**Hand-over after the visit to the terminal maker**

The customer stamps small U-shaped brass terminals and threads them on bench machines, one hole at a time. He wants an automatic tapping machine fed by two vibratory bowls, one machine for each of his lines. With his sister companies and our dealer, we expect 60 machines a year.

**The part:** 20 x 17.5 mm, 1.5 mm thick. The slot is 6.5 mm wide and 11.75 mm deep, open on a 20 mm side. Five holes have collars 0.5 mm high. Four of them, on an 11 mm square, get M1.7 x 0.35 right through; the fifth stays plain.

**What he needs**
- Two stampings finished in each cycle, at least 600 an hour, and bowls filled no more than once an hour.
- Now and then a hole is missing. That must not bend or jam anything.
- 90 mm of free height over the work for changing taps. Afterwards the taps must return within 0.15 mm, without gauging.
- Cutting oil stays in the machine, free of chips, and its tank comes out at the front.
- An emergency stop to IEC 60204-1 that removes drive power and air. Nothing may drop when the power fails.

**Where it stands**
- Floor space 1,650 x 1,000 mm, and a 2,000 mm doorway.
- At most 450 kg, moved by forklift.
- Bowls are filled by hand over an edge no higher than 1,150 mm.
- 230 V single phase, 1.4 kW; air at 0.5 MPa.

**Money and shop:** works cost should stay under EUR 11,000. We are a small special-machine builder, so there is no budget for moulds or press dies. Two fitters build each machine and align it with pins and gauges, as we have no measuring machine.

# The design

## What the stamping demands

A 2.0 mm through thread needs the tap's 1 mm lead to pass the far side. I start 0.4 mm above the collar and turn 11 times: 11 × 0.35 = 3.85 mm. At 1,500 rpm the cutting speed is 8 m/min and the feed 525 mm/min.

At a cutting force of about 1,000 N/mm² for brass, a sharp M1.7 tap needs 0.35² × 1.7 × 1,000 / 8,000 = 0.03 N m. I allow 0.15 N m for a blunt tap and friction, so eight need 1.2 N m. The worst load on the structure is a jam with the feed motor at its peak, 2,100 N.

## Eight spindles, 11 mm apart

Gears directly above the taps could have a pitch diameter of only 11 mm, with bearings no larger. Instead, module 1 gears with 26 teeth sit on a wider grid, where 19 mm bearings fit. Telescopic shafts with two universal joints lead down to the taps at 9 and 12 degrees.

The input gear drives four inner pinions. Two idlers pass the motion to the outer four, so all eight turn the same way.

Each spindle runs in a bronze bush and is sprung down. The spring gives 0.82 N/mm × 6 mm = 5 N at the start. Over a missing hole the spindle backs off by up to 3.85 mm, at 8 N; the shafts allow at least 5.3 mm.

## Following the thread

A master lead screw would fix the pitch and slow the approach. A ball screw geared electronically to the spindle taps in step and still approaches at 250 mm/s. Its travel is 50 mm.

| Axis | Needs | Has |
|---|---|---|
| Feed | lifting the head, about 25 kg, at 3 m/s²: 25 × (9.8 + 3) = 320 N | 0.64 N m × 2π × 0.9 / 0.005 m = 720 N |
| Spindles | 8 × 0.15 = 1.2 N m | 2.39 × 2, less belt loss = 4.5 N m |
| Each pusher | plunger drag and friction, some tens of N | 0.5 MPa × 314 mm² = 157 N |
| Each bowl | to be tuned | 10 N m |

In a jam, each upper or lower pair of guide blocks sees about 2,100 × 175 / 115 = 3,200 N, as the taps stand 175 mm in front of the ball screw. That is 1,600 N a block, small against the static rating of over 20 kN for size 20. The spindle motor is larger than its torque demands; a smaller one is a saving to try.

## One column behind the work

A bridge on two columns would put its legs where the tracks come in from both sides. One 70 mm column behind the station leaves sides and front free. Tapping thrust of 64 N, 275 mm in front of it, tilts its free 358 mm so little that the taps move 0.007 mm (ML/EI × 275).

The head is raised 90 mm by a hand-turned jack screw; a third servo would cost more and serve only set-up. Two slit clamps hold the head; their grip against a 2,100 N jam isn't shown and must be tested. A 16 mm key rod, 68 mm from the column's axis, stops it swinging. Its play, 0.02 mm plus 0.011 mm for the rod's h6, becomes 0.031 × 275 / 68 = 0.13 mm at the taps.

## Getting every part the right way round

The bowls twist 0.2 degrees and rise 0.17 mm each way. At 50 Hz that is 1.7 g, so parts hop up the spiral.

A part's centre of mass lies 7.95 mm from its closed edge, 9.55 mm from its open edge and 10 mm from its sides. A banked ledge 9.3 mm wide therefore keeps only parts with the closed edge at the wall. A lip 2.4 mm above it passes edges 1.9 mm high (collars up) and pushes off those 2.55 mm high (collars down). Rejects fall into the pan and return.

Tracks fall at 28 degrees on the left and 37 on the right. An air jet moves parts over the level end. The channel is 2.8 mm deep, too low for two parts.

An air cylinder pushes each part 30 mm under the taps; the other 10 mm of stroke clears the queue. A servo pusher would add cost for a fixed stop. The blade's tongue locates the part in its slot, and the next part pushes it into the chute.

## Materials and processes for 60 a year

| Pieces | Material | Process and what it asks |
|---|---|---|
| Stand, table | S235 | sawn tube and laser-cut plate, welded |
| Column | hardened shaft steel | ground, chromed; shrunk into its foot |
| Column foot, feeder bases | cast iron | sand-cast from simple patterns, then machined |
| Clamps | S355 | milled, bored, slit |
| Gear case, frame, carriage | aluminium 6061-T6 | milled, bearing seats from one zero |
| Gears, spindles | 16MnCr5 | turned, case-hardened, ground; gears hobbed |
| Guide plate | phenolic laminate | milled and reamed |
| Nest, blades | tool steel O1 | hardened and ground |
| Tracks | aluminium 5052-H32 | bent cold, then milled |
| Bowls | stainless 304 | rolled, spun and wound, then welded |
| Control box, head cover | stainless 304 | laser-cut and bent |
| Tank | steel DC01 | laser-cut, hemmed, bent, welded |

Bought: jointed shafts, ball screw, rails, servos, cylinders, magnets, pump and electrics.

## Oil, air and cables

The pump feeds a tee, the cylinder bar and two segmented hoses. The table is the oil tray; it drains through a basket with a 50 micron bag into the tank. The control box rides on the slide base, so the servo leads only follow the feed. A 22 mm trunk loops behind the head to a junction box at the rear.

The stop button takes torque off both drives, drops the contactor and opens a dump valve. The feed motor's brake then holds the head; that takes 25 × 9.8 × 0.005 / 2π = 0.2 N m, and such brakes hold the motor's rated 0.64 N m.

## Building and opening it

1. Weld and level the stand, then fix column and station.
2. Fit guards, tracks and feeders.
3. Build head and slide on the bench, lower them over the column and clamp.
4. Hang the control box, slide in the tank and connect.
5. Set the fixture plate with gauge pins in the outer spindles, then ream its dowel holes.

Taps are held by set screws, reached from front and rear.

## Check against the brief

| Target | Verdict |
|---|---|
| Two stampings, eight M1.7 threads a cycle | met by layout; thread quality to be tested |
| 600 an hour | to be tested. Moves take 1.6 s; 3 s with pauses gives 2,400. At an estimated 20 mm/s, with one part in eight lying right, two full spirals give 900 |
| Filling once an hour | met: 300 parts, loosely about 0.6 litre, lie 9 mm deep on average in a 300 mm bowl |
| Missing hole | float met, 5.3 against 3.85 mm; tap survival to be tested |
| 90 mm free height | met: 110 mm over the part sensors, head and feed up |
| Return within 0.15 mm | not shown: 0.13 mm from key play plus the clamps' 0.06 mm clearance on the column can pass it. The collar's key bore must fit its rod closer, and the clamps' bores the column; then to be tested |
| Oil kept, chips held, tank out at front | tank not yet met: its pump's top, 496 mm above the ground, passes under the rail at 570 mm, but the pump's lead needs a plug that isn't in the model yet; sealing and filtering to be tested |
| Stop, nothing drops | circuit and brake provided; to be tested to IEC 60204-1 |
| 1,650 x 1,000 mm | met: 1,470 x about 850 mm |
| 2,000 mm doorway | met: 1,792 mm with the head raised |
| 450 kg | met on an estimate of 375 kg, still to be weighed; a stand of welded tube helps. Forks have 70 mm under the lower rails |
| Filling edge 1,150 mm | met: 1,023 mm at the higher bowl |
| 230 V, 1.4 kW; 0.5 MPa | rated loads total 1.3 kW, about 1.4 kW with losses; to be measured. Tapping takes only 1.2 × 157 = 190 W of the spindle motor's 750 W, so its drive must be limited if the total is over. Air met: 157 N a pusher against some tens |
| EUR 11,000 | not shown: bought parts and shop hours must be costed before release; served by bent sheet, bought shafts, air pushers and the hand jack |
| No moulds or dies; alignment by gauges | met: castings need only patterns, and gauge pins set the fixture plate |

Weak spots that stay open:
- The sorting margins are a few tenths of a millimetre, and friction changes the yield. Each bowl needs tuning with sample parts.
- The springs yield only upward, so feed and spindle must keep step on the way out. If a tap jams there, only a knurled press fit keeps its bush in the guide plate; what that holds is to be tested, and if a jam can pull the bush out, a keeper plate must go under the flanges.
- No sensor finds a broken tap; threads are gauged by sample. Whether that is enough for the customer is still to be asked.
- The hole pattern is fixed.

One I don't accept and count as missed: nothing closes off the front of the moving head, which can press with 2,100 N. Before release it needs an interlocked guard that keeps hands from taps and pushers and takes off torque and air when opened; a risk assessment must settle its reach and openings. To be worked out is how it clears the head and the control box over their 90 mm of height, lets tracks, chute and cables through, and leaves the stop button in reach. The model still lacks this guard.

design.py (build123d, millimetres) builds the pieces and their assembly, and ends with product, the parts list, where each made piece names the folder of its shop programs. Its other words: bodies: what moves as one, the first standing still; joins: how the copies of a body hold; joints: a tree, each at 0 in the pose drawn; stops: copies that meet at the end of a range; loops: pins that close a linkage; couples: gears, screws, belts and cables; followers: pushed along until they touch; springs: their two ends; cables: drawn only; order: each copy with the way it comes from, and how far; show: about six seconds of the product at work; beside: lies by the product; yearly: how many are made in a year; spec: the ratings, loads, sizes and flows of such a product; drives: what moves each axis; tools: tool points with their payload; tolerances: datums, sizes and fits that matter, by piece. Part 1 of 5:

FILE: design.py
"""Twin-bowl servo tapping machine: eight M1.7 taps, two stampings a cycle."""

import functools
import math
from collections import defaultdict

from build123d import *


# Stand
STAND = 700
TUBE, TUBE_WALL, TUBE_R = 60, 3, 4
HALF = STAND / 2
LEG_AT = HALF - TUBE / 2
RAIL_LENGTH = STAND - 2 * TUBE
LEG_BOTTOM, LEG_TOP = 58, 630
FLOOR_Z, FLOOR_T = 130, 4
TABLE_T = 12
TABLE_Z = LEG_TOP + TABLE_T
RIM_H, RIM_T = 45, 4
RIM_SCREW_X, RIM_SCREW_H = (-273, -91, 91, 273), 24
SHELF_W, SHELF_T, SHELF_Z = 335, 5, 570
GUSSET_ROOT, GUSSET_TIP, GUSSET_FLAT = 102, 25, 25
OUTRIGGER_L, OUTRIGGER_H, OUTRIGGER_T, FOOT_PLATE_T = 55, 69, 6, 12
FOOT_OUT, FOOT_D, FOOT_H, PAD_H = 22, 112, 170, 10
DRAIN_AT, DRAIN_D, DRAIN_WALL, DRAIN_L = (120, 45), 40, 2, 170
OIL_TEE_AT = (0, 272)

# Splash guard
GUARD_T, GUARD_H, GUARD_LIP, GUARD_PLAY = 2, 220, 16, 0.5
GUARD_OUT = HALF - RIM_T
GUARD_IN = GUARD_OUT - GUARD_T
NOTCH_W, NOTCH_H, NOTCH_R = 90, 97, 15
CLIP_X, CLIP_H = (-268, -18, 325), 176
NAME_W, NAME_H, NAME_T, NAME_X, NAME_Z = 150, 93, 1, 252, 103
NAME_SCREWS = [(sx * (NAME_W / 2 - 6), sz * (NAME_H / 2 - 6)) for sx in (-1, 1) for sz in (-1, 1)]
CONTROLLER_Y, CONTROLLER_H, CONTROLLER_PITCH = -265, 101, 60
REAR_WINDOW, REAR_WINDOW_H = (110, 32), 70
REAR_UNITS, REAR_UNIT_H = {"valves": (95, 110), "dump": (190, 40), "regulator": (272, 84), "junction": (-135, 150)}, 130  # x and screw pitch
TRUNK_DROP, WRAP_D, WRAP_L, WRAP_Z = (REAR_UNITS["junction"][0] - 30, GUARD_OUT + 29), 46, 160, TABLE_Z + REAR_UNIT_H + 50  # where the trunk comes down to the junction box, in a sleeve
AIR_PORT = (11, 27)  # above the screws and off the wall

# Oil tank
TANK_W, TANK_L, TANK_H, TANK_T, TANK_FRONT, TANK_HEM = 300, 600, 215, 1.5, -308, 10
LEDGE, LEDGE_T, LEDGE_H, LEDGE_L = 15, 2, 197, TANK_L - 20
LID_W, LID_L, LID_T, LID_LIP = 294, 284, 3, 20
BASKET_W, BASKET_L, BASKET_H, BASKET_T = 294, 300, 63, 1.5
BASKET_Y = TANK_FRONT + LID_L + 6 + BASKET_L / 2
GRIP_D, GRIP_L, GRIP_OUT, GRIP_R = 6, 100, 27, 10
PUMP_AT, PUMP_FLANGE, PUMP_CIRCLE, PUMP_HOLE = (12, -200), 165, 142, 100
LID_EARTH = (0, 105)  # from the pump
BAG_T, BAG_H = 2, 55  # lines the basket, and keeps the taps' fine chips from the pump
TANK_DRAIN, SOCKET_L = (250, 18), 12  # behind the tank's middle and above its floor

# Workpiece and station
SPACING, LANE, TAP_Y = 11, 40, -125
PART_W, PART_L, PART_T, PART_COLLAR, PART_SLOT, THREAD_D, THREAD_PITCH = 20, 17.5, 1.5, 0.5, 6.5, 1.7, 0.35
TAPS = [(side * LANE + sx * SPACING / 2, sy * SPACING / 2) for side in (-1, 1) for sx in (-1, 1) for sy in (-1, 1)]
ENTRY, PUSH = 30, 40  # from the taps back to the queue, and the pusher's stroke
CHANNEL_D, LANE_W, QUEUE_W, QUEUE_MOUTH = 2.8, 20.15, 18, 20.6  # too low for two parts
LANE_LEAD = (2.5, 6)  # across and along the lane: it wedges home a part that lies short
FIXTURE_W, FIXTURE_FRONT, FIXTURE_BACK, FIXTURE_T, FIXTURE_Z = 200, -12, 173, 20, 820  # y from the taps
RISER_W, RISER_T, RISER_Y, RISER_SCREW_X, RISER_DOWEL_X = 190, 20, (57, 130), 85, 60
RISER_H = FIXTURE_Z - FIXTURE_T - TABLE_Z
NEST_W, NEST_BACK, NEST_FLOOR = 140, 80, 12
NEST_T = NEST_FLOOR + CHANNEL_D
CHANNEL_Z = FIXTURE_Z + NEST_FLOOR
NEST_DOWELS = [(0, 0), (0, 65)]
STRIPPER_W, STRIPPER_T, STRIPPER_SCREWS = 56, 6, [(x, y) for x in (-20, 20) for y in (0, 68)]
PART_SENSOR_X, PLUNGER_X, PLUNGER_TIP = 9, 8.9, 0.6  # from the middle of a lane, and the plunger's nose above the part
SENSOR_WELL = 10  # through nest and fixture plate: the part sensor sees no steel, and chips fall through
BLADE_T, BLADE_LIFT, BLADE_TONGUE, BLADE_SCREW_X = 2.2, 0.3, 8, 7
PUSHER_BLOCK, PUSHER_GAP = (26, 20, 20), 5
ROD_Z, ROD_THREAD, ROD_ENGAGED = 845, 16, 10
PUSHER_COVER_W, PUSHER_COVER_T, PUSHER_COVER_SCREW_X = 116, 1.5, 15
BAR_W, BAR_T, BAR_H, BAR_SCREW_X, OIL_H, OIL_INLET_X, CYLINDER_PITCH = 240, 20, 50, 72, 38, 98, 24
CHUTE_T, CHUTE_REAR, CHUTE_FRONT, CHUTE_L, CHUTE_SLOPE, CHUTE_SIDE = 2.5, 116, 60, 236, 26, 20
CHUTE_LIP, CHUTE_LIP_ANGLE, CHUTE_TAB, CHUTE_SCREW_X = 60, 20, 19, 10
CHUTE_LEG_Y, CHUTE_LEG_L = -332, 36
CHUTE_SLOT, CHUTE_SLOT_Y, GUTTER_Y = (18, 3), (-44, -52, -60, -68), -56  # the oil drains back into the tray
DRIP_Y, DRIP_BAR = -100, (104, 12)  # sheds the oil that clings under the chute
CHUTE_NOTCH, CHUTE_NOTCH_X = 7, (-16, 0, 16)

# Bowl feeders; heights from the feeder plate, angles for the left bowl
FEEDER_X, FEEDER_Y = 525, 90
FEEDER_Z = {-1: 658, 1: 688}
FEEDER_PLATE, STUD_SPOTS, STUD_L = (290, 380, 8), [(x, y) for x in (-120, 120) for y in (-160, 160)], 170
THIRDS = (90, 210, 330)
MOUNT_D, MOUNT_H, MOUNT_R = 35, 20, 106
DRIVE_D, BASE_H, BASE_STEP, BASE_RECESS = 260, 58, 12, (150, 24)
DRIVE_COVER_T, DRIVE_COVER_H, GROMMET_H, COVER_SCREW_ANGLES, COVER_TURN = 1.5, 134, 62, (20, 140, 260), {-1: 100, 1: -20}
SPRING_R, SPRING_ROOM, SPRING_LEAN = 92, 112, 28  # the bowl rises 0.17 as it twists 0.2 degrees: 1.7 g, so the parts hop
LEAF_W, LEAF_T, LEAF_L, LEAF_HOLES, LEAVES = 20, 2, 108, 88, 2  # narrow, as the twist also bends them edgewise: they ring a little above the coil's 50 Hz
BLOCK_W, BLOCK_H, BLOCK_BACK, BLOCK_SCREW_X = 32, 30, 18, 10
CLAMP_PLATE_TOE, CLAMP_PLATE_T = 14, 5
TOP_PLATE_D, TOP_PLATE_T = 240, 15
COIL_SCREW_X, ARMATURE_T, AIR_GAP = 45, 16, 1.3
BOWL_Z = MOUNT_H + BASE_H + SPRING_ROOM + TOP_PLATE_T
BOWL_T, BOWL_R, BOWL_H, PAN_R, DISH_RISE = 2, 150, 128, 210, 19
CONE_R, CONE_FLAT, CONE_RISE, BOSS_D, CENTRE_HOLE = 124, 30, 14, 40, 13
BOWL_CLAMP = (25, 3, 12, 10)  # radius, rim, radius of the crown, height
SPIRAL_W, SPIRAL_PITCH, SPIRAL_TURN, SPIRAL_END = 22, 40, 918, 312  # it stands above the cut in the wall all along the exit
SPIRAL_R = BOWL_R - BOWL_T - SPIRAL_W / 2
RAMP_W, RAMP_L, RAMP_T, RAMP_ANGLE = 20, 18, 2.5, 7.5
EXIT_ANGLES, RETURN_ANGLES, RETURN_H = (272, SPIRAL_END + 0.5), (292, 322), 16
LEDGE_Z = 100  # top of the rim shelf above the bowl's floor
CRESCENT_R, CRESCENT_OFF, CRESCENT_WAY, CRESCENT_FROM, CRESCENT_TO, FENCE_H = 170, 38, 10, 261, 55, 18
SWEEP_R, SWEEP_OFF, SWEEP_ANGLES, SWEEP_H = 134, 44, (-62, 14), 8  # leads the parts out to 28 from the fence, which then closes in on them
# A part's centre of mass lies 7.95 from its closed edge, 9.55 from its open edge and 10 from its sides: the banked ledge keeps it only with its closed edge at the wall
NARROW_R, NARROW_W, NARROW_BANK, NARROW_T, NARROW_WALL, NARROW_RELIEF = 194, 9.3, 15, 8, 6, (3, 0.3)  # its wall is concentric with the bowl
APRON_W, APRON_ANGLE, APRON_TAPER = 13, 10, 4  # the ledge's wide ends, where the parts settle
# A part's edge is 1.9 high there with its collars up, and passes under the lip; with its collars down it is 2.55 high, and is pushed off
LIP_GAP, LIP_REACH, LIP_ANGLES, LIP_T = 2.4, 1.2, (81, 87), 4
SORT_R, SORT_W, SORT_H, SORT_T, SORT_PITCH, SORT_FROM, SORT_TO, SORT_STEP = 185, 25, 10, 3, 70, 117, 270, 0.4
NARROW_Z, NARROW_DROP = LEDGE_Z - SORT_STEP, APRON_W * math.tan(math.radians(NARROW_BANK))  # the ledge's top, and how far its floor falls to the wall
SORT_Z = NARROW_Z - NARROW_DROP - SORT_STEP - SORT_T  # the channel's underside where it begins
OUTLET_Z = SORT_Z - SORT_PITCH * (SORT_TO - SORT_FROM) / 360
OUTLET_L, ARM_ANGLES, ARM_W, ARM_T = 199, (130, 195, 260), 16, 3
PAN_STEPS = [(310, 480, 97), (120, 170, 85), (170, 272, 73), (272, 288, 51), (288, 310, OUTLET_Z)]  # from, to, top
WIPER_H, WIPER_GAP = 12, 2.6
EXIT_WIPER, HEIGHT_WIPER = ((125, 295), (154, 312.5)), ((147.2, 215), (126, 232))  # radius and angle of each end

# Gravity tracks
TRACK_W, TRACK_H, TRACK_R, CREST_R, TRACK_LEAD, TRACK_TAIL, TRACK_COVER_T = 32, 15, 125, 70, 5, 15, 1.2
TRACK_CHANNEL, TRACK_FLARE, QUEUE_SPOT = 20, 8, 6  # the channel's width, the cover's mouth, and the sensor's beam off the middle
TRACK_FLOOR = TRACK_H - CHANNEL_D
TRACK_Z = FIXTURE_Z + TRACK_FLOOR  # each floor on the parts' way lies a little below the one before
TRACK_TOP_X = FEEDER_X - OUTLET_L - 2
TRACK_RUN = TRACK_TOP_X - NEST_W / 2
TRACK_Y = TAP_Y + ENTRY
TRACK_DROP = {side: z + BOWL_Z + BOWL_T + OUTLET_Z + SORT_T - SORT_STEP - TRACK_Z for side, z in FEEDER_Z.items()}
TRACK_SCREW_Y, TRACK_END_SCREW, TRACK_SLOT = 13, 6, 4
POST_W, POST_T, POST_FOOT, POST_X, POST_SCREWS = 50, 4, 40, 232, [(-14, 27), (14, 27)]
STAY_W, STAY_T, STAY_X, STAY_LEAN, STAY_BELOW, STAY_ABOVE, STAY_TAB, STAY_SENSOR = 18, 3, 280, 17, 150, 62, 30, 38
JET_H, JET_D, JET_ANGLE, JET_MOUTH, JET_PORT = 12, 1.5, 35, 5, 10.5  # it blows the queue over the level stretch into the lane

# Column and slide
COLUMN_Y, COLUMN_D, COLUMN_TOP = 150, 70, 1708
COLUMN_SEAT, SHRINK_FIT, COLUMN_LEAD = 69.6, 0.08, (0.45, 5)
COLUMN_FOOT_D, COLUMN_FOOT_T, SOCKET_D, SOCKET_H, COLUMN_FOOT_CIRCLE = 190, 18, 104, 115, 160
CLAMP_W, CLAMP_T, CLAMP_Z, CLAMP_SCREW_X, SLIT = 130, 40, (1115, 1275), 42, 3
LUG_W, LUG_FROM, LUG_TO, LUG_SCREW_Y = 60, 38, 66, 54  # from the column's axis
COLLAR_D, COLLAR_T, HEIGHT_RANGE = 100, 25, 90
COLLAR_Z = CLAMP_Z[0] + CLAMP_T + HEIGHT_RANGE
JACK_AT, JACK_D, JACK_PITCH, JACK_PIN, JACK_SHOULDER, JACK_L, JACK_FLATS = (46, -50), 16, 2, 12, 25, 142, 10
JACK_POCKET = (20, 8)  # in the lower clamp: it takes the jack screw's end and its clip at full height
KEY_AT, KEY_D, KEY_L = (-46, -50), 16, 200  # a rod through both clamps and the collar, so that the head can't swing while it is jacked
SCREW_COVER_T, SCREW_COVER_Y, SCREW_COVER_SCREW_Y = 1.5, 79, 55
SLIDE_W, SLIDE_H, SLIDE_T, SLIDE_Y, SLIDE_Z = 220, 300, 20, -5, 1115  # between the milled seats of rails and clamps
SLIDE_LAND, SLIDE_HOLD = 2.5, [(x, z) for x in (-100, 100) for z in (1135, 1395)]  # the plate beside those seats, and holes that hold it on the mill
SLIDE_EAR_X, SLIDE_EAR_Z, SLIDE_WINDOW = -150, (1200, 1395), (60, 114, 1215)
GUIDE_X, GUIDE_Z, GUIDE_HOLES, GUIDE_H = 75, (1215, 1330), (32, 36), 30  # size 20 linear guide
RAIL_L, RAIL_W, RAIL_Z, RAIL_HOLES, RAIL_ROOM = 280, 20, 1270, (-120, -60, 0, 60, 120), 3
GUIDE_W, DATUM_RIB = 44, (8, 2.5)  # the right rail lies against its seat's flank, and its blocks against a rib on the carriage
FEED, LEAD, BALL_SCREW_Y = 25, 5, 50  # each way from the drawn height
NUT_BRACKET_W, NUT_BRACKET_H, NUT_BRACKET_Z, NUT_D, NUT_CIRCLE = 50, 40, 1185, 28, 38  # 1605 ball nut
NUT_BRACKET_SCREWS = [(x, z) for x in (-16, 16) for z in (10, 30)]
STOOL_W, STOOL_H, STOOL_FLOOR, FEED_PILOT, FEED_CIRCLE = 60, 60, 6, 50, 70  # 60 mm servo flange
STOOL_KEY_HOLES = [(9, 17.5), (9, 40.5)]  # for the key to the coupling
SCREW_SEAT, SCREW_SEAT_W, SCREW_WAY = 28, 16, 23  # two 7001 bearings
STOOL_SPIGOT, NIP = 3, 0.03  # it centres the motor in the bearings' seat, and is faced to nip the pair as measured
HOME_AT = (-43, 1392)

# Tapping head
HEAD_W, HEAD_L, HEAD_R = 235, 140, 2
GUIDE_PLATE, GUIDE_PLATE_Z, GUIDE_SCREWS = (245, 144, 20), 922, [(x, y) for x in (-101, 101) for y in (-20, 20)]
FRAME_T, FRAME_WINDOW = 32, (140, 64)
FRAME_Z = GUIDE_PLATE_Z + GUIDE_PLATE[2]
PILLAR_D, PILLAR_H, PILLAR_THREAD, PILLARS = 40, 146, 22, [(x, y) for x in (-86, 86) for y in (-45, 45)]
PILLAR_PILOT, PILOT_L = 19, 3  # at both ends
CASE_FLOOR_Z, CASE_FLOOR_T, CASE_H = FRAME_Z + FRAME_T + PILLAR_H, 15, 45
CASE_Z = CASE_FLOOR_Z + CASE_FLOOR_T
CASE_TOP = CASE_Z + CASE_H
HEAD_DOWELS, DOWEL_D, PRESS = [(-100, 0), (100, 0)], 8, 0.02
MODULE, TEETH, FACE, BACKLASH, GEAR_ROOM = 1, 26, 10, 0.08, 16
GRID = MODULE * TEETH * math.sqrt(2)
PINIONS = [(k * GRID, sy * GRID / 2) for k in (-1.5, -0.5, 0.5, 1.5) for sy in (-1, 1)]
IDLERS = [(-GRID, 0), (GRID, 0)]
JOURNAL, SEAT, SEAT_W, SHOULDER, RELIEF = 8, 19, 6, 10.5, 15  # 698 bearing
SEAT_FIT, JOURNAL_FIT, STUB_D = 0.01, 0.006, 7.98  # H7 and k5, with shoulders both ways; the shafts are eased beyond their bearings
GEAR_POCKET, GEAR_FILLET, STUB_L, INPUT_L, FLAT_DEPTH = (146, 72), 1, 27, 31, 0.5
INPUT_NECK, NECK_WAY, END_PLAY = 20, 28, 0.3  # the input shaft's upper bearing lies close under its pulley
UPPER_JOINT_Z, LOWER_JOINT_Z, UPPER_JOINT_D, LOWER_JOINT_D = 1083, 982, 14, 10
SLEEVE_L, SLIP_SHOULDER = 74, 23  # from their joints; where the two meet, the spindle's float ends
BUSH_BORE, BUSH_D, BUSH_L, BUSH_FLANGE = 6, 9, 28, (10.5, 3)
SPINDLE_NOSE_Z, SPINDLE_HEAD_D, SPINDLE_D, SPINDLE_TOP_Z, SPINDLE_PIN_Z = 874, 10, 5.97, 968, 959
# Each spindle is sprung down: its tap starts with 5 N, and where it meets no hole it backs off by the whole tapping stroke, with under 10 N
FLOAT_SPRING, FLOAT_WIRE, FLOAT_COILS, FLOAT_FREE, THRUST_WASHER = (9, 18), 0.8, 9, 24, (10, 6.1, 1)
TAP_SHANK, TAP_L, TAP_SOCKET, TAP_SCREW_H = 3, 42, 20, 17  # 3 mm tap shank
NIPPLE_H, MIST_AT = 13, (9.5, 26)
CARRIAGE_T, CARRIAGE_H, CARRIAGE_SCREW_X, CARRIAGE_SCREW_H = 20, 240, (-104, -30, 30, 104), 28
CARRIAGE_DOWELS = [(-67, 12), (67, 12)]  # in the back of the gear case
CHEEK_T, CHEEK_L, CHEEK_H, CHEEK_TOE, CHEEK_DOWN, CHEEK_BACK = 12, 120, 150, (55, 14), (80, 108), (45, 130)
CHEEK_X = HEAD_W / 2 - CHEEK_T / 2
BELT_CENTRES, BELT_PITCH, PULLEY_TEETH = 60, 5, (22, 44)
SPACER_D, SPACER_H, SPACERS = 16, 30, [(x, y) for x in (22, 66) for y in (-53, 53)]
MOTOR_PLATE, MOTOR_PLATE_FRONT, SPINDLE_PILOT, SPINDLE_CIRCLE = (202, 126, 8), (226, 68), 70, 90  # 80 mm servo flange
HOOD_T, HOOD_H, HOOD_L, HOOD_Z, HOOD_SCREW_X, HOOD_SCREW_H, HOOD_SIDE_SCREW = 1.5, 309, 184, 1162, 75, 10, 95
HOOD_INSIDE = HEAD_W / 2 + 0.3

# Control box
BOX_W, BOX_H, BOX_L, BOX_T, BOX_LIP = 252, 350, 270, 2, 18
BOX_AT = (-281, -110, 1288)  # middle of its front
DOOR_W, DOOR_H, DOOR_T = 244, 342, 2
GASKET_W, GASKET_T, DOOR_GAP = 14, 3, 2  # the door squeezes it by a third
DOOR_SCREWS = [(x, z) for x in (-116, 116) for z in (-152, 0, 152)]
PANEL_W, PANEL_H, PANEL_CUT, PANEL_Z, SCREEN = 204, 147, (192, 138), 46, (155, 88)  # 7 inch panel cut-out
BUTTON_HOLE, SELECTOR_AT, START_AT, STOP_AT = 22.3, (0, -76), (-54, -127), (54, -127)  # 22 mm panel devices
LIGHT_AT, LIGHT_CIRCLE, BUZZER_AT = (-30, 80), 44, (-115, 122)
PANEL_LAMPS = [(97, 56), (97, 50)]
CONDUIT_AT, CONDUIT_D = (125, 148), 32
BOX_GLANDS = [(10, 125, 32), (-28, 62, 16), (-3, 62, 16), (22, 62, 16)]  # trunk, mains, two feeder lines
BOX_ARM_T, BOX_ARM_L, BOX_ARM_W, BOX_ARM_SCREW_X, BOX_ARM_SCREW_Z = 4, 90, 33, -134, (-70, 0, 70)
BOX_ARM_BOLTS = [(y, z) for y in (25, 72) for z in (-78, 78)]
BACK_PLATE, BACK_GAP, BACK_SCREWS = (212, 310, 4), 6, [(x, z) for x in (-98, 98) for z in (-57, 148)]
SERVO_DRIVES, SERVO_Z, SERVO_EAR = {"Spindle drive": (-79, 50, 173), "Feed drive": (-24, 40, 150)}, 38, 79  # x, width and depth; 10 apart and 50 under the roof
DIN_RAILS = {"Short DIN rail": (56, 85, 100), "Long DIN rail": (0, -110, 212)}  # x, z, length
BOARD, BOARD_AT, BOARD_LIFT = (100, 44, 1.6), (54, -24), 6
BOX_EARTH, GUARD_EARTH, SIDE_EARTH, DOOR_EARTH_AT, SHELL_EARTH_AT = (90, 12), (-215, 62), (290, 100), (90, -76), (60, -20)
FAN, FAN_T, FAN_AT, FAN_PITCH, VENT_AT = 60, 15, (160, -120), 50, (160, 120)  # in the left wall
FILTER_W, FILTER_T, VENT_SLOT = 70, 8, (44, 4)  # over the fan and the vent
BOARD_HOLES = [(x, y) for x in (-46, 46) for y in (-18, 18)]

# ISO metric threads, screws and nuts
PITCH = {3: 0.5, 4: 0.7, 5: 0.8, 6: 1, 8: 1.25, 10: 1.5, 12: 1.75, 16: 2}
CLEAR = {3: 3.4, 4: 4.5, 5: 5.5, 6: 6.6, 8: 9, 10: 11, 12: 13.5}
CAP_HEAD = {3: (5.5, 2.5), 4: (7, 3), 5: (8.5, 4), 6: (10, 5), 8: (13, 6), 10: (16, 8), 12: (18, 10)}
BUTTON_HEAD = {3: (5.7, 1.65, 2), 4: (7.6, 2.2, 2.5), 5: (9.5, 2.75, 3), 6: (10.5, 3.3, 4)}
LOCK_WASHER = {6: (10, 0.7, "serrated safety washer"), 8: (13.5, 2.5, "wedge-locking washer pair"), 12: (19.5, 2.5, "wedge-locking washer pair")}
NYLON_INSERT = {6: 1.8, 8: 2.4}
CLINCH_HOLE = 5.4
NUT = {3: (5.5, 2.4), 4: (7, 3.2), 5: (8, 4.7), 6: (10, 5.2), 8: (13, 6.8), 12: (18, 10.8), 16: (24, 14.8)}

UP, DOWN, LEFT, RIGHT, FRONT, BACK = (0, 0, 1), (0, 0, -1), (-1, 0, 0), (1, 0, 0), (0, -1, 0), (0, 1, 0)
ON_FLOOR = (Align.CENTER, Align.CENTER, Align.MIN)
CUT = Mode.SUBTRACT


def sin(degrees):
    return math.sin(math.radians(degrees))


def cos(degrees):
    return math.cos(math.radians(degrees))


def polar(r, angle, *z):
    return (r * cos(angle), r * sin(angle), *z)


def square(circle):
    """Four holes on a bolt circle, at its diagonals."""
    return [polar(circle / 2, a) for a in (45, 135, 225, 315)]


def level(spots, z):
    return [(x, y, z) for x, y in spots]


def at(origin, z_dir=UP, x_dir=None):
    return Plane(origin=origin, x_dir=x_dir, z_dir=z_dir).location


def slab(x0, x1, y0, y1, z0, z1, mode=Mode.ADD):
    with Locations(((x0 + x1) / 2, (y0 + y1) / 2, (z0 + z1) / 2)):
        Box(abs(x1 - x0), abs(y1 - y0), abs(z1 - z0), mode=mode)


def boss(d, length, spots, along=UP, mode=Mode.ADD):
    with Locations(*[at(spot, along) for spot in spots]):
        Cylinder(d / 2, length, align=ON_FLOOR, mode=mode)


def holes(d, depth, spots, along=DOWN):
    boss(d, depth, spots, along, CUT)


def tapped(d, depth, spots, along=DOWN, pitch=None):
    """Blind threads, with the tap drill three pitches deeper."""
    pitch = pitch or PITCH[d]
    holes(d, depth, spots, along)
    holes(round(d - pitch, 1), depth + 3 * pitch, spots, along)


def seats(d, depth, spots, along=DOWN, lead=0.5):
    """Bores with a lead-in chamfer."""
    holes(d, depth, spots, along)
    with Locations(*[at(spot, along) for spot in spots]):
        Cone(d / 2 + lead, d / 2, lead, align=ON_FLOOR, mode=CUT)


def dowel_holes(d, spots, along=UP):
    """Blind and reamed, with the drill a little deeper."""
    seats(d, 14, spots, along)
    holes(DOWEL_D - 0.2, 15, spots, along)


def hexagon(flats, length, spot=(0, 0, 0), along=UP, mode=Mode.ADD):
    with BuildSketch(Plane(spot, z_dir=along)) as section:
        RegularPolygon(flats / 2, 6, major_radius=False)
    extrude(section.sketch, length, dir=along, mode=mode)


def turned(*profile, place=Location(), mode=Mode.ADD):
    """Revolves a half section of (radius, z) corners about the place's z."""
    outline = Face(Wire.make_polygon([(r, 0, z) for r, z in profile]))
    add(place * Solid.revolve(outline, 360, Axis.Z), mode=mode)


def sector(r0, r1, a0, a1, z0, z1, mode=Mode.ADD):
    outline = Face(Wire.make_polygon([polar(r, a0, z) for r, z in ((r0, z0), (r1, z0), (r1, z1), (r0, z1))]))
    revolve(outline, Axis.Z, a1 - a0, mode=mode)


def strip(t, start, heading, *moves):
    """Section of bent sheet along its middle line: each move is a length, or a bend (angle to the left, inside radius)."""
    here, sides = Vector(*start), ([], [])
    for move in moves:
        left = Vector(*polar(1, heading + 90))
        if isinstance(move, tuple):
            angle, r = move[0], math.copysign(move[1] + t / 2, move[0])
            centre = here + left * r
            for side, off in zip(sides, (t / 2, -t / 2)):
                side.append(Edge.make_three_point_arc(*[centre + Vector(*polar(r - off, heading - 90 + angle * k)) for k in (0, 0.5, 1)]))
            heading += angle
            here = centre + Vector(*polar(r, heading - 90))
        else:
            there = here + Vector(*polar(move, heading))
            for side, off in zip(sides, (t / 2, -t / 2)):
                side.append(Edge.make_line(here + left * off, there + left * off))
            here = there
    ends = [Edge.make_line(sides[0][k] @ u, sides[1][k] @ u) for k, u in ((0, 0), (-1, 1))]
    return Face(Wire(sides[0] + sides[1] + ends))


def folded(t, r, *corners):
    """Section of sheet whose middle line runs through the corners, bent with inside radius r."""
    legs = [Vector(*b) - Vector(*a) for a, b in zip(corners, corners[1:])]
    ways = [math.degrees(math.atan2(leg.Y, leg.X)) for leg in legs]
    turns = [(b - a + 180) % 360 - 180 for a, b in zip(ways, ways[1:])]
    backs = [0, *[(r + t / 2) * math.tan(math.radians(abs(turn) / 2)) for turn in turns], 0]
    moves = []
    for k, leg in enumerate(legs):
        moves += [leg.length - backs[k] - backs[k + 1], *[(turn, r) for turn in turns[k:k + 1]]]
    return strip(t, corners[0], ways[0], *moves)


def other_hand(shape):
    return shape.mirror(Plane.YZ)


# ---------------------------------------------------------------- stand


def square_tube(length):
    with BuildSketch() as section:
        RectangleRounded(TUBE, TUBE, TUBE_R)
        RectangleRounded(TUBE - 2 * TUBE_WALL, TUBE - 2 * TUBE_WALL, TUBE_R - TUBE_WALL, mode=CUT)
    extrude(section.sketch, length)


def make_leg():
    with BuildPart() as part:
        square_tube(LEG_TOP - LEG_BOTTOM)
    return part.part


def make_rail():
    with BuildPart() as part:
        square_tube(RAIL_LENGTH)
        holes(5, TUBE_WALL, [(-TUBE / 2, 0, RAIL_LENGTH / 2)], RIGHT)  # vent for welding
    return part.part


def make_floor_sheet():
    with BuildPart() as part:
        Box(RAIL_LENGTH, RAIL_LENGTH, FLOOR_T, align=ON_FLOOR)
    return part.part


COLUMN_FOOT_SCREWS = [(x, COLUMN_Y + y) for x, y in square(COLUMN_FOOT_CIRCLE)]
RISER_SCREWS = [(x, y) for y in RISER_Y for x in (-RISER_SCREW_X, RISER_SCREW_X)]
RISER_DOWELS = [(RISER_DOWEL_X, RISER_Y[0]), (-RISER_DOWEL_X, RISER_Y[1])]
FOOT_DOWELS = [(k * COLUMN_FOOT_CIRCLE / 2, 0) for k in (-1, 1)]
TABLE_DOWELS = [(x, TAP_Y + y) for x, y in RISER_DOWELS] + [(x, COLUMN_Y + y) for x, y in FOOT_DOWELS]
POST_Y = TRACK_Y + TRACK_W / 2
POST_FOOT_SCREWS = [(side * POST_X + x, POST_Y + y) for side in (-1, 1) for x, y in POST_SCREWS]


def make_table():
    """It is the oil tray's floor: what is screwed into its tapped holes is set with thread sealant."""
    with BuildPart() as part:
        Box(STAND, STAND, TABLE_T, align=ON_FLOOR)
        holes(10, TABLE_T, level(COLUMN_FOOT_SCREWS, TABLE_T))
        holes(CLEAR[8], TABLE_T, [(x, TAP_Y + y, TABLE_T) for x, y in RISER_SCREWS])
        seats(DOWEL_D - PRESS, TABLE_T, level(TABLE_DOWELS, TABLE_T))
        holes(6, TABLE_T, level(POST_FOOT_SCREWS, TABLE_T))
        holes(DRAIN_D - 2 * DRAIN_WALL, TABLE_T, [(*DRAIN_AT, TABLE_T)])
        holes(16, TABLE_T, [(*OIL_TEE_AT, TABLE_T)])
    return part.part


def make_drain_pipe():
    with BuildPart() as part:
        boss(DRAIN_D, DRAIN_L, [(0, 0, 0)])
        Hole(DRAIN_D / 2 - DRAIN_WALL)
    return part.part


def make_rim_bar():
    with BuildPart() as part:
        with BuildSketch():
            Polygon((-HALF, 0), (HALF, 0), (HALF - RIM_T, RIM_T), (RIM_T - HALF, RIM_T), align=None)
        extrude(amount=RIM_H)
        holes(CLEAR[5], RIM_T, [(x, 0, RIM_SCREW_H) for x in RIM_SCREW_X], BACK)
    return part.part


def make_shelf():
    with BuildPart() as part:
        slab(0, SHELF_W, -HALF, HALF, 0, SHELF_T)
        holes(CLEAR[12], SHELF_T, [(FEEDER_X - HALF + x, FEEDER_Y + y, SHELF_T) for x, y in STUD_SPOTS])
    return part.part


def make_shelf_gusset():
    with BuildPart() as part:
        with BuildSketch():
            Polygon((0, 0), (0, -GUSSET_ROOT), (GUSSET_FLAT, -GUSSET_ROOT), (SHELF_W, -GUSSET_TIP), (SHELF_W, 0), align=None)
        extrude(amount=SHELF_T / 2, both=True)
    return part.part


def make_shelf_edge():
    with BuildPart() as part:
        Box(STAND - 2 * SHELF_T, GUSSET_TIP, SHELF_T)
    return part.part


def make_foot_cheek():
    with BuildPart() as part:
        with BuildSketch():
            Polygon((0, 0), (OUTRIGGER_L, 0), (OUTRIGGER_L, 27), (22, OUTRIGGER_H), (0, OUTRIGGER_H), align=None)
        extrude(amount=OUTRIGGER_T / 2, both=True)
    return part.part


def make_foot_plate():
    with BuildPart() as part:
        slab(0, OUTRIGGER_L, OUTRIGGER_T - TUBE / 2, TUBE / 2 - OUTRIGGER_T, 0, FOOT_PLATE_T)
        holes(16, FOOT_PLATE_T, [(FOOT_OUT, 0, FOOT_PLATE_T)])
    return part.part


def make_levelling_foot():
    with BuildPart() as part:
        r = FOOT_D / 2
        turned((0, PAD_H), (r, PAD_H), (r, PAD_H + 7), (r - 3, PAD_H + 10), (16, 32), (8, 32), (8, FOOT_H - 1), (7, FOOT_H), (0, FOOT_H))
        hexagon(22, 8, (0, 0, 32))
    return part.part


def make_foot_pad():
    with BuildPart() as part:
        Cylinder(FOOT_D / 2, PAD_H, align=ON_FLOOR)
        fillet(part.edges().sort_by(Axis.Z)[0], 2)
    return part.part


# ---------------------------------------------------------------- splash guard


def guard_panel(half_width):
    """A wall with its outer face on y = 0 and a lip turned inward, drilled for the rim's bolts."""
    m = GUARD_T / 2
    extrude(Plane.YZ * folded(GUARD_T, GUARD_T, (m, 0), (m, GUARD_H - m), (GUARD_LIP, GUARD_H - m)), half_width, both=True)
    holes(CLEAR[5], GUARD_T, [(x, 0, RIM_SCREW_H) for x in RIM_SCREW_X], BACK)


def make_front_guard():
    with BuildPart() as part:
        guard_panel(GUARD_OUT - GUARD_PLAY)
        with BuildSketch(Plane.XZ):
            RectangleRounded(NOTCH_W, 2 * NOTCH_H, NOTCH_R)
        extrude(amount=-GUARD_T, mode=CUT)
        holes(CLEAR[4], GUARD_T, [(x, 0, CLIP_H) for x in CLIP_X], BACK)
        holes(CLEAR[3], GUARD_T, [(NAME_X + x, 0, NAME_Z + z) for x, z in NAME_SCREWS], BACK)
    return part.part


def make_rear_guard():
    with BuildPart() as part:
        guard_panel(GUARD_OUT - GUARD_PLAY)
        with BuildSketch(Plane.XZ), Locations((0, REAR_WINDOW_H)):
            SlotOverall(*REAR_WINDOW)
        extrude(amount=-GUARD_T, mode=CUT)
        holes(CLEAR[4], GUARD_T, [(-x + k * pitch / 2, 0, REAR_UNIT_H) for x, pitch in REAR_UNITS.values() for k in (-1, 1)], BACK)
    return part.part


def side_guard(side):
    with BuildPart() as part:
        guard_panel(GUARD_IN - GUARD_PLAY)
        for end in (-1, 1):
            slab(end * (GUARD_OUT - GUARD_LIP - 0.5), end * GUARD_IN, 0, GUARD_LIP, GUARD_H - 3.5 * GUARD_T, GUARD_H, CUT)
        holes(CLEAR[4], GUARD_T, [(side * CONTROLLER_Y, 0, CONTROLLER_H + k * CONTROLLER_PITCH / 2) for k in (-1, 1)], BACK)
        _, y, z = stay_foot(side)
        holes(CLEAR[5], GUARD_T, [(side * y, 0, z - TABLE_Z)], BACK)
    return part.part


def make_left_guard():
    return side_guard(-1)


def make_right_guard():
    return side_guard(1)


def make_name_plate():
    with BuildPart() as part:
        with BuildSketch():
            RectangleRounded(NAME_W, NAME_H, 2)
        extrude(amount=NAME_T)
        holes(CLEAR[3], NAME_T, level(NAME_SCREWS, NAME_T))
    return part.part


def make_cable_clip():
    with BuildPart() as part:
        slab(-6, 6, -6, 22, 0, 14)
        holes(9, 12, [(-6, 13, 7.5)], RIGHT)
        holes(4, 10, [(0, 0, 0)], UP)
    return part.part


def make_window_grommet():
    with BuildPart() as part:
        w, h = REAR_WINDOW
        for grow, z0, z1 in ((4, -1.5, 0), (0, 0, GUARD_T), (1.2, GUARD_T, GUARD_T + 1.5)):
            with BuildSketch(Plane.XY.offset(z0)):
                SlotOverall(w + grow, h + grow)
                SlotOverall(w - 3, h - 3, mode=CUT)
            extrude(amount=z1 - z0)
    return part.part


def wall_unit(pitch, height):
    """The eared back plate of a unit that hangs on the rear guard; z points away from the wall."""
    slab(-pitch / 2 - 7, pitch / 2 + 7, -height / 2, height / 2, 0, 3)
    holes(CLEAR[4], 3, [(k * pitch / 2, 0, 3) for k in (-1, 1)])


def make_valve_island():
    with BuildPart() as part:
        wall_unit(REAR_UNITS["valves"][1], 50)
        slab(-42, 42, -25, 25, 3, 28)
        for x in (-20, 20):
            slab(x - 9, x + 9, -28, 28, 28, 55)
            slab(x - 11, x + 11, 28, 62, 28, 58)
            boss(11, 14, [(x, y, 55) for y in (-12, 12)])
        boss(13, 14, [(0, -25, 15)], FRONT)
    return part.part


def make_filter_regulator():
    with BuildPart() as part:
        wall_unit(REAR_UNITS["regulator"][1], 30)
        slab(-20, 20, -18, 18, 3, 48)
        turned((0, -80), (8, -80), (17, -64), (17, 30), (14, 30), (14, 62), (0, 62), place=at((0, 0, 27), BACK))
        boss(36, 18, [(0, 0, 48)])
        boss(13, 68, [(-34, *AIR_PORT)], RIGHT)
    return part.part


def make_dump_valve():
    with BuildPart() as part:
        wall_unit(REAR_UNITS["dump"][1], 30)
        slab(-12, 12, -18, 20, 3, 40)
        slab(-11, 11, 20, 52, 10, 36)
        boss(13, 14, [(-12, *AIR_PORT)], LEFT)
        boss(13, 14, [(0, -18, 15)], FRONT)
        boss(12, 18, [(0, -6, 40)])  # silencer
    return part.part


def make_junction_box():
    with BuildPart() as part:
        wall_unit(REAR_UNITS["junction"][1], 60)
        with BuildSketch(Plane.XY.offset(3)):
            RectangleRounded(130, 80, 6)
        extrude(amount=52)
        boss(34, 22, [(30, 40, 29)], BACK)
        boss(10, 12, [(x, -40, z) for x in (-48, -32, -16, 0, 16) for z in (18, 40)], FRONT)
    return part.part


def make_feeder_controller():
    with BuildPart() as part:
        with BuildSketch(Plane.XY.offset(-45)), Locations((26, 0)):
            RectangleRounded(52, 70, 3)
        extrude(amount=90)
        with Locations(*[(x, y, 0) for x in (12, 42) for y in (-35, 35)]):
            Box(2, 2, 90, mode=CUT)
        boss(13, 16, [(x, 0, -45) for x in (13, 37)], DOWN)
        holes(4, 8, [(0, 0, k * CONTROLLER_PITCH / 2) for k in (-1, 1)], RIGHT)
    return part.part


def make_controller_plug():
    with BuildPart() as part:
        slab(20, 38, -12, 12, 45, 76)
        chamfer(part.edges().group_by(Axis.Z)[-1], 3)
        boss(9, 8, [(29, 0, 76)])
    return part.part


# ---------------------------------------------------------------- oil tank


def hemmed(height):
    """Moves up a tank wall and over its hem, which lies outside."""
    return height - 1.5 * TANK_T, (-180, TANK_T / 2), TANK_HEM - 1.5 * TANK_T


def make_tank_trough():
    with BuildPart() as part:
        rise, hem, leg = hemmed(TANK_H - 2 * TANK_T)
        start = (-TANK_W / 2 - 1.5 * TANK_T, TANK_H - TANK_HEM)
        section = strip(TANK_T, start, 90, leg, hem, rise, (90, TANK_T), TANK_W - 4 * TANK_T, (90, TANK_T), rise, hem, leg)
        extrude(Plane.XZ * section, TANK_L / 2 - TANK_T, both=True)
        holes(17, TANK_T, [(TANK_W / 2, *TANK_DRAIN)], LEFT)
    return part.part


def make_tank_end():
    with BuildPart() as part:
        extrude(Plane.YZ * strip(TANK_T, (TANK_T / 2, 0), 90, *hemmed(TANK_H)), TANK_W / 2, both=True)
    return part.part


def make_tank_ledge():
    with BuildPart() as part:
        with BuildSketch():
            Polygon((0, 0), (LEDGE, 0), (LEDGE, LEDGE_T), (LEDGE_T, LEDGE_T), (LEDGE_T, LEDGE), (0, LEDGE), align=None)
        extrude(amount=LEDGE_L / 2, both=True)
    return part.part


LID_Y = TANK_FRONT + 3 + LID_L / 2
PUMP_SCREWS = [polar(PUMP_CIRCLE / 2, a) for a in (40, 135, 225)]
PUMP_ON_LID = (PUMP_AT[0], PUMP_AT[1] - LID_Y)


def make_tank_lid():
    with BuildPart() as part:
        x, m = (LID_W - LID_T) / 2, LID_T / 2
        extrude(Plane.XZ * folded(LID_T, LID_T, (-x, LID_LIP), (-x, m), (x, m), (x, LID_LIP)), LID_L / 2, both=True)
        px, py = PUMP_ON_LID
        holes(PUMP_HOLE, LID_T, [(px, py, LID_T)])
        holes(34, LID_T, [(px - PUMP_FLANGE / 2 - 4, py, LID_T)])
        holes(CLEAR[6], LID_T, [(px + x, py + y, LID_T) for x, y in PUMP_SCREWS])
    return part.part


def make_chip_basket():
    with BuildPart() as part:
        m, bend = BASKET_T / 2, 2 * BASKET_T
        for plane, span, width in ((Plane.XZ, BASKET_W, BASKET_L), (Plane.YZ, BASKET_L, BASKET_W)):
            x = span / 2 - m
            extrude(plane * folded(BASKET_T, BASKET_T, (-x, BASKET_H), (-x, m), (x, m), (x, BASKET_H)), width / 2 - bend - 1, both=True)
        for y in (-BASKET_L / 2, BASKET_L / 2 - BASKET_T):
            slab(-BASKET_W / 2, BASKET_W / 2, y, y + BASKET_T, bend + 2, BASKET_H)
        for x in (-BASKET_W / 2, BASKET_W / 2 - BASKET_T):
            slab(x, x + BASKET_T, BASKET_T + 0.3 - BASKET_L / 2, BASKET_L / 2 - BASKET_T - 0.3, bend + 2, BASKET_H)
        with BuildSketch(), GridLocations(28, 64, 9, 4):
            SlotOverall(44, 1.6, rotation=90)  # strainer slots
        extrude(amount=BASKET_T, mode=CUT)
    return part.part


def make_filter_bag():
    with BuildPart() as part:
        Box(BASKET_W - 2 * BASKET_T - 0.5, BASKET_L - 2 * BASKET_T - 0.5, BAG_H, align=ON_FLOOR)
        fillet(part.edges().group_by(Axis.Z)[0] + part.edges().filter_by(Axis.Z), 2 * BAG_T)
        offset(amount=-BAG_T, openings=part.faces().sort_by(Axis.Z)[-1])
    return part.part


def make_drain_socket():
    return sleeve(24, 16, SOCKET_L)


def make_drain_plug():
    with BuildPart() as part:
        turned((0, -10), (7.5, -10), (8, -9.5), (8, 0), (11, 0), (11, 4), (0, 4))
        hexagon(8, 6, (0, 0, 4), DOWN, CUT)
    return part.part


def make_basket_grip():
    with BuildPart() as part:
        with BuildLine() as path:
            FilletPolyline((0, -GRIP_L / 2), (GRIP_OUT, -GRIP_L / 2), (GRIP_OUT, GRIP_L / 2), (0, GRIP_L / 2), radius=GRIP_R)
        with BuildSketch(Plane((0, -GRIP_L / 2, 0), z_dir=RIGHT)):
            Circle(GRIP_D / 2)
        sweep(path=path.line)
    return part.part


def make_chest_handle():
    with BuildPart() as part:
        with BuildSketch() as plate:
            Polygon((-45, -8), (45, -8), (45, 14), (24, 28), (-24, 28), (-45, 14), align=None)
            fillet(plate.vertices(), 6)
        extrude(amount=2)
        boss(10, 84, [(-42, 0, 6)], RIGHT)
        with BuildLine(Plane.XY.offset(6)) as bail:
            FilletPolyline((-32, 0), (-38, -46), (38, -46), (32, 0), radius=12)
        with BuildSketch(Plane(bail.wire() @ 0, z_dir=bail.wire() % 0)):
            Circle(3)
        sweep(path=bail.wire())
    return part.part


PUMP_OUTLET = (98, 0, 30)


def make_oil_pump():
    with BuildPart() as part:
        turned((0, -170), (46, -170), (46, -135), (22, -125), (22, 0), (PUMP_FLANGE / 2, 0), (PUMP_FLANGE / 2, 8), (32, 8), (32, 42), (0, 42))
        with BuildSketch(Plane.XY.offset(40)):
            Circle(48)
            with PolarLocations(48, 4, 0):
                Circle(7)
        extrude(amount=92)
        with BuildSketch(Plane.XY.offset(40)), PolarLocations(0, 1):
            RectangleRounded(92, 92, 22, rotation=45)
        extrude(amount=12)
        with BuildSketch(Plane.XY.offset(124)):
            RectangleRounded(92, 92, 22, rotation=45)
        extrude(amount=12)
        with BuildSketch(Plane.XZ):
            with BuildLine():
                Polyline((0, 166), (0, 136), (44, 136), (44, 146))
                ThreePointArc((44, 146), (24, 161), (0, 166))
            make_face()
        revolve(axis=Axis.Z)
        with Locations(at((0, 0, 88), polar(1, -72, 0), UP)):
            with Locations((0, 0, 58)):
                Box(62, 60, 36)
            with Locations((-16, -22, 76), (-16, 22, 76)):
                Cylinder(3.5, 4)
        boss(16, 22, [polar(62, -72, 58)], DOWN)
        boss(32, 66, [(20, 0, PUMP_OUTLET[2])], RIGHT)
        holes(16.7, 14, [(86, 0, PUMP_OUTLET[2])], LEFT)  # G3/8
        holes(CLEAR[6], 8, level(PUMP_SCREWS, 8))
    return part.part


def make_oil_valve():
    with BuildPart() as part:
        x, _, z = PUMP_OUTLET
        boss(16.7, 24, [(76, 0, z)], RIGHT)
        turned((0, -10), (10, -10), (10, 18), (8, 18), (8, 24), (12, 26), (12, 52), (8, 54), (8, 78), (7, 78), (7, 86), (0, 86), place=Pos(x, 0, z))
        for h in (10, 58):
            hexagon(20, 10, (x, 0, z + h))
        boss(20, 20, [(x, 0, z + 39)], FRONT)
    return part.part


def make_oil_tee():
    with BuildPart() as part:
        turned((0, -30), (7, -30), (7, -TABLE_T), (8, -TABLE_T), (8, 0), (7, 0), (7, 36), (0, 36))
        hexagon(20, 8)
        boss(13, 48, [(-24, 0, 28)], RIGHT)
    return part.part


def make_oil_fitting():
    with BuildPart() as part:
        turned((2.5, -6), (5, -6), (5, 0), (6, 0), (6, 16), (2.5, 16))
        hexagon(13, 6)
        Hole(2.5)
    return part.part


HOSE_BENDS, HOSE_DIP = [-18] * 10 + [0] * 2 + [17.5] * 4, 2.5  # from bead to bead: out, back behind the jet, and at the taps
HOSE_BASE, HOSE_BEAD, HOSE_NOZZLE, HOSE_BORE = 12, 14, 28, 3


def hose_beads():
    spot, heading = Vector(HOSE_BASE, 0), 0
    for bend in HOSE_BENDS:
        heading += bend
        way = Vector(*polar(1, heading))
        yield at(spot, way, UP)
        spot += way * HOSE_BEAD


def make_oil_hose():
    with BuildPart() as part:
        beads = list(hose_beads())
        boss(10, 8, [(-8, 0, 0)], RIGHT)
        hexagon(14, 7, along=RIGHT)
        boss(9, HOSE_BASE, [(0, 0, 0)], RIGHT)
        for bead in beads:
            turned((0, -4), (5.5, -4), (7, -1), (7, 2), (3.6, 9), (3.6, 12), (0, 12), place=bead)
        turned((0, 8), (4.6, 8), (2.3, HOSE_NOZZLE), (0, HOSE_NOZZLE), place=beads[-1])
        holes(HOSE_BORE + 1, HOSE_BASE + 8, [(-8, 0, 0)], RIGHT)
        for bead in beads:
            bore, length = HOSE_BORE / 2, HOSE_NOZZLE if bead is beads[-1] else HOSE_BEAD
            turned((0, -1.5), (bore + 1, -1.5), (bore + 1, 1.5), (bore, 1.5), (bore, length), (0, length), place=bead, mode=CUT)
    return part.part


# ---------------------------------------------------------------- station; y from the taps

STRIPPER_SPOTS = [(side * LANE + x, y) for side in (-1, 1) for x, y in STRIPPER_SCREWS]
TRACK_END_SPOTS = [(side * (NEST_W / 2 + TRACK_END_SCREW), ENTRY + k * TRACK_SCREW_Y) for side in (-1, 1) for k in (-1, 1)]
PLUNGERS, PLUNGER_ROOM = [(side * LANE + k * PLUNGER_X, 0) for side in (-1, 1) for k in (-1, 1)], (5, 1)
PART_SENSORS = [(side * (LANE - PART_SENSOR_X), ENTRY) for side in (-1, 1)]
BAR_Y = FIXTURE_BACK - BAR_T / 2
PUSHER_BACK = NEST_BACK + PUSHER_GAP + PUSHER_BLOCK[1]
PUSHER_BLOCK_Y = PUSHER_BACK - PUSHER_BLOCK[1] / 2
BLADE_Z = CHANNEL_Z + BLADE_LIFT

def make_riser():
    with BuildPart() as part:
        Box(RISER_W, RISER_T, RISER_H, align=ON_FLOOR)
        for z, way in ((0, UP), (RISER_H, DOWN)):
            tapped(8, 18, [(k * RISER_SCREW_X, 0, z) for k in (-1, 1)], way)
        seats(DOWEL_D + PRESS, 15, [(RISER_DOWEL_X, 0, 0)], UP)
        seats(DOWEL_D - PRESS, 15, [(RISER_DOWEL_X, 0, RISER_H)])
    return part.part


def make_fixture_plate():
    """It is set by gauge pins in the outer spindles; then its dowel holes and the risers' are reamed together."""
    with BuildPart() as part:
        slab(-FIXTURE_W / 2, FIXTURE_W / 2, FIXTURE_FRONT, FIXTURE_BACK, -FIXTURE_T, 0)
        holes(CLEAR[8], FIXTURE_T, level(RISER_SCREWS, 0))
        holes(4.5, FIXTURE_T, level(TAPS, 0))  # chips fall through
        holes(SENSOR_WELL, FIXTURE_T, level(PART_SENSORS, 0))
        seats(DOWEL_D - PRESS, FIXTURE_T, level(NEST_DOWELS, 0))
        holes(DOWEL_D + PRESS, FIXTURE_T, level(RISER_DOWELS, 0))
        tapped(5, 12, level(STRIPPER_SPOTS, 0))
        tapped(6, 12, [(k * BAR_SCREW_X, BAR_Y, 0) for k in (-1, 1)])
        tapped(3, 10, level(TRACK_END_SPOTS, 0))
        tapped(4, 9, [(k * CHUTE_SCREW_X, FIXTURE_FRONT, -FIXTURE_T / 2) for k in (-1, 1)], BACK)
    return part.part


def queue_flanks(x):
    """The queue's way narrows from the track to the lane."""
    half = (QUEUE_W + (QUEUE_MOUTH - QUEUE_W) * (abs(x) - LANE - LANE_W / 2) / (NEST_W / 2 - LANE - LANE_W / 2)) / 2
    return [(x, ENTRY + math.copysign(half, x)), (x, ENTRY - math.copysign(half, x))]


def lane_lead(side):
    """The chamfer on the corner between the queue's front flank and the lane, from the lane's wall to the flank."""
    wall, (across, along) = LANE + LANE_W / 2, LANE_LEAD
    flank = min(y for _, y in queue_flanks(wall + across))
    return [(side * wall, flank - along), (side * (wall + across), flank)]


def make_nest():
    """Screwed to the fixture plate, it guides drill and reamer for the plate's dowel holes; the two stay a pair."""
    with BuildPart() as part:
        slab(-NEST_W / 2, NEST_W / 2, FIXTURE_FRONT, NEST_BACK, 0, NEST_T)
        for side in (-1, 1):
            slab(side * LANE - LANE_W / 2, side * LANE + LANE_W / 2, FIXTURE_FRONT, NEST_BACK, NEST_FLOOR, NEST_T, CUT)
            with BuildSketch(Plane.XY.offset(NEST_FLOOR)):
                Polygon(*queue_flanks(side * LANE), *reversed(queue_flanks(side * NEST_W / 2)), align=None)
            extrude(amount=CHANNEL_D, dir=UP, mode=CUT)
            with BuildSketch(Plane.XY.offset(NEST_FLOOR)):
                Polygon(*lane_lead(side), (side * LANE, ENTRY), align=None)
            extrude(amount=CHANNEL_D, dir=UP, mode=CUT)
        holes(SENSOR_WELL, NEST_T, level(PART_SENSORS, NEST_T))
        holes(3, NEST_FLOOR, level(TAPS, NEST_FLOOR))
        holes(*PLUNGER_ROOM, level(PLUNGERS, NEST_T))
        holes(CLEAR[5], NEST_T, level(STRIPPER_SPOTS, NEST_T))
        holes(DOWEL_D + PRESS, NEST_T, level(NEST_DOWELS, NEST_T))
    return part.part


def make_stripper():
    with BuildPart() as part:
        slab(-STRIPPER_W / 2, STRIPPER_W / 2, FIXTURE_FRONT, NEST_BACK, 0, STRIPPER_T)
        holes(3.6, STRIPPER_T, [(x - LANE, y, STRIPPER_T) for x, y in TAPS if x > 0])
        holes(CLEAR[5], STRIPPER_T, level(STRIPPER_SCREWS, STRIPPER_T))
        for k in (-1, 1):
            holes(5, STRIPPER_T, [(k * PART_SENSOR_X, ENTRY, STRIPPER_T)])  # for the sensor of the left or the right lane
            holes(4, STRIPPER_T, [(k * PLUNGER_X, 0, STRIPPER_T)])
    return part.part


def make_ball_plunger():
    """Its ball drags on a leg of the part, so that the part stops with the blade."""
    with BuildPart() as part:
        turned((0, PLUNGER_TIP), (1.55, PLUNGER_TIP), (2, PLUNGER_TIP + 0.7), (2, PLUNGER_TIP + 9), (0, PLUNGER_TIP + 9))
        holes(2.5, 2, [(0, 0, PLUNGER_TIP)], UP)
        slab(-2, 2, -0.3, 0.3, PLUNGER_TIP + 8, PLUNGER_TIP + 9, CUT)
    return part.part


def make_plunger_ball():
    with BuildPart() as part:
        Sphere(1.25, align=ON_FLOOR)
    return part.part


def make_pusher_blade():
    with BuildPart() as part:
        w, tongue, shoulder, back = LANE_W / 2 - 0.15, PART_SLOT / 2 - 0.1, PART_L / 2 + 0.05, PUSHER_BACK
        tip = shoulder - BLADE_TONGUE
        half = [(tongue - 1, tip), (tongue, tip + 2), (tongue, shoulder), (w - 1, shoulder), (w, shoulder + 2), (w, NEST_BACK + 4), (w + 3, NEST_BACK + 7), (w + 3, back)]
        with BuildSketch():
            Polygon(*half, *[(-x, y) for x, y in reversed(half)], align=None)
        extrude(amount=BLADE_T)
        holes(CLEAR[4], BLADE_T, [(k * BLADE_SCREW_X, PUSHER_BLOCK_Y, BLADE_T) for k in (-1, 1)])
    return part.part


def make_pusher_block():
    with BuildPart() as part:
        Box(*PUSHER_BLOCK, align=ON_FLOOR)
        tapped(4, 10, [(k * BLADE_SCREW_X, 0, 0) for k in (-1, 1)], UP)
        tapped(6, ROD_ENGAGED + 4, [(0, PUSHER_BLOCK[1] / 2, ROD_Z - BLADE_Z - BLADE_T)], FRONT)
    return part.part


CYLINDER_SCREWS = [(k * CYLINDER_PITCH / 2, k * CYLINDER_PITCH / 2) for k in (-1, 1)]


def make_cylinder_bar():
    with BuildPart() as part:
        Box(BAR_W, BAR_T, BAR_H, align=ON_FLOOR)
        rod = ROD_Z - FIXTURE_Z
        for side in (-1, 1):
            holes(14, BAR_T, [(side * LANE, BAR_T / 2, rod)], FRONT)
            holes(CLEAR[5], BAR_T, [(side * LANE - x, BAR_T / 2, rod + z) for x, z in CYLINDER_SCREWS], FRONT)
            holes(CLEAR[6], BAR_H, [(side * BAR_SCREW_X, 0, BAR_H)])
            tapped(4, 8, [(side * PUSHER_COVER_SCREW_X, 0, BAR_H)])
            tapped(10, 9, [(side * BAR_W / 2, 0, OIL_H)], (-side, 0, 0), 1)  # M10x1 oil ports
            holes(5, BAR_W / 2 - OIL_INLET_X, [(side * BAR_W / 2, 0, OIL_H)], (-side, 0, 0))
            tapped(10, 7, [(side * OIL_INLET_X, BAR_T / 2, OIL_H)], FRONT, 1)
    return part.part


def make_pusher_cover():
    """Keeps fingers from the pusher blocks. It lies on the cylinder bar, whose top is z = 0."""
    with BuildPart() as part:
        m, x, front = PUSHER_COVER_T / 2, (PUSHER_COVER_W - PUSHER_COVER_T) / 2, NEST_BACK - 3
        apron = folded(PUSHER_COVER_T, PUSHER_COVER_T, (front, NEST_T + STRIPPER_T + 2 - BAR_H), (front, m), (FIXTURE_BACK, m))
        extrude(Plane.YZ * apron, x - 3, both=True)
        sides = folded(PUSHER_COVER_T, PUSHER_COVER_T, (-x, 3 - BAR_H), (-x, m), (x, m), (x, 3 - BAR_H))
        extrude(Plane.XZ.offset(-NEST_BACK - 2) * sides, FIXTURE_BACK - BAR_T - NEST_BACK - 4, dir=BACK)
        holes(CLEAR[4], PUSHER_COVER_T, [(k * PUSHER_COVER_SCREW_X, BAR_Y, PUSHER_COVER_T) for k in (-1, 1)])
    return part.part


def make_pusher_cylinder():
    with BuildPart() as part:
        with BuildSketch():
            RectangleRounded(34, 34, 4)
            with GridLocations(34, 0, 2, 1):
                Rectangle(6, 4, mode=CUT)
        extrude(amount=70)
        holes(8.1, 62, [(0, 0, 0)], UP)
        holes(5, 12, level(CYLINDER_SCREWS, 0), UP)
        boss(10, 20, [(0, 17, z) for z in (10, 58)], BACK)  # flow controls
    return part.part


ROD_OUT = FIXTURE_BACK - PUSHER_BACK + ROD_ENGAGED - ROD_THREAD


def make_pusher_rod():
    """Turned by its flats and locked by the jam nut, it sets where the part stops under the taps."""
    with BuildPart() as part:
        turned((0, -ROD_OUT - ROD_THREAD), (3, -ROD_OUT - ROD_THREAD), (3, -ROD_OUT), (4, -ROD_OUT), (4, 62 - PUSH), (0, 62 - PUSH))
        for k in (-1, 1):
            slab(3 * k, 4 * k, -4, 4, 2 - ROD_OUT, 7 - ROD_OUT, CUT)
    return part.part


def make_part_sensor():
    with BuildPart() as part:
        turned((0, 0), (2.5, 0), (2.5, 18), (2, 18), (2, 22), (0, 22))
    return part.part


def make_workpiece():
    with BuildPart() as part:
        Box(PART_W, PART_L, PART_T, align=ON_FLOOR)
        slab(-PART_SLOT / 2, PART_SLOT / 2, -3, PART_L / 2, 0, PART_T, CUT)
        spots = [(x - LANE, y) for x, y in TAPS if x > 0] + [(0, -SPACING / 2)]
        boss(3.2, PART_COLLAR, level(spots, PART_T))
        holes(THREAD_D, PART_T + PART_COLLAR, level(spots, 0), UP)
    return part.part


CHUTE_FACE = Vector(0, 2, 1.5 * CHUTE_T) + Vector(0, *polar(CHUTE_T, -CHUTE_SLOPE)) + Vector(0, *polar(CHUTE_TAB - 8, 90 - CHUTE_SLOPE))  # between the tab's screws
CHUTE_SEAT = (0, TAP_Y + FIXTURE_FRONT - CHUTE_T, FIXTURE_Z - FIXTURE_T / 2)
CHUTE = Pos(*CHUTE_SEAT) * Rot(CHUTE_SLOPE, 0, 0) * Pos(*(CHUTE_FACE * -1))
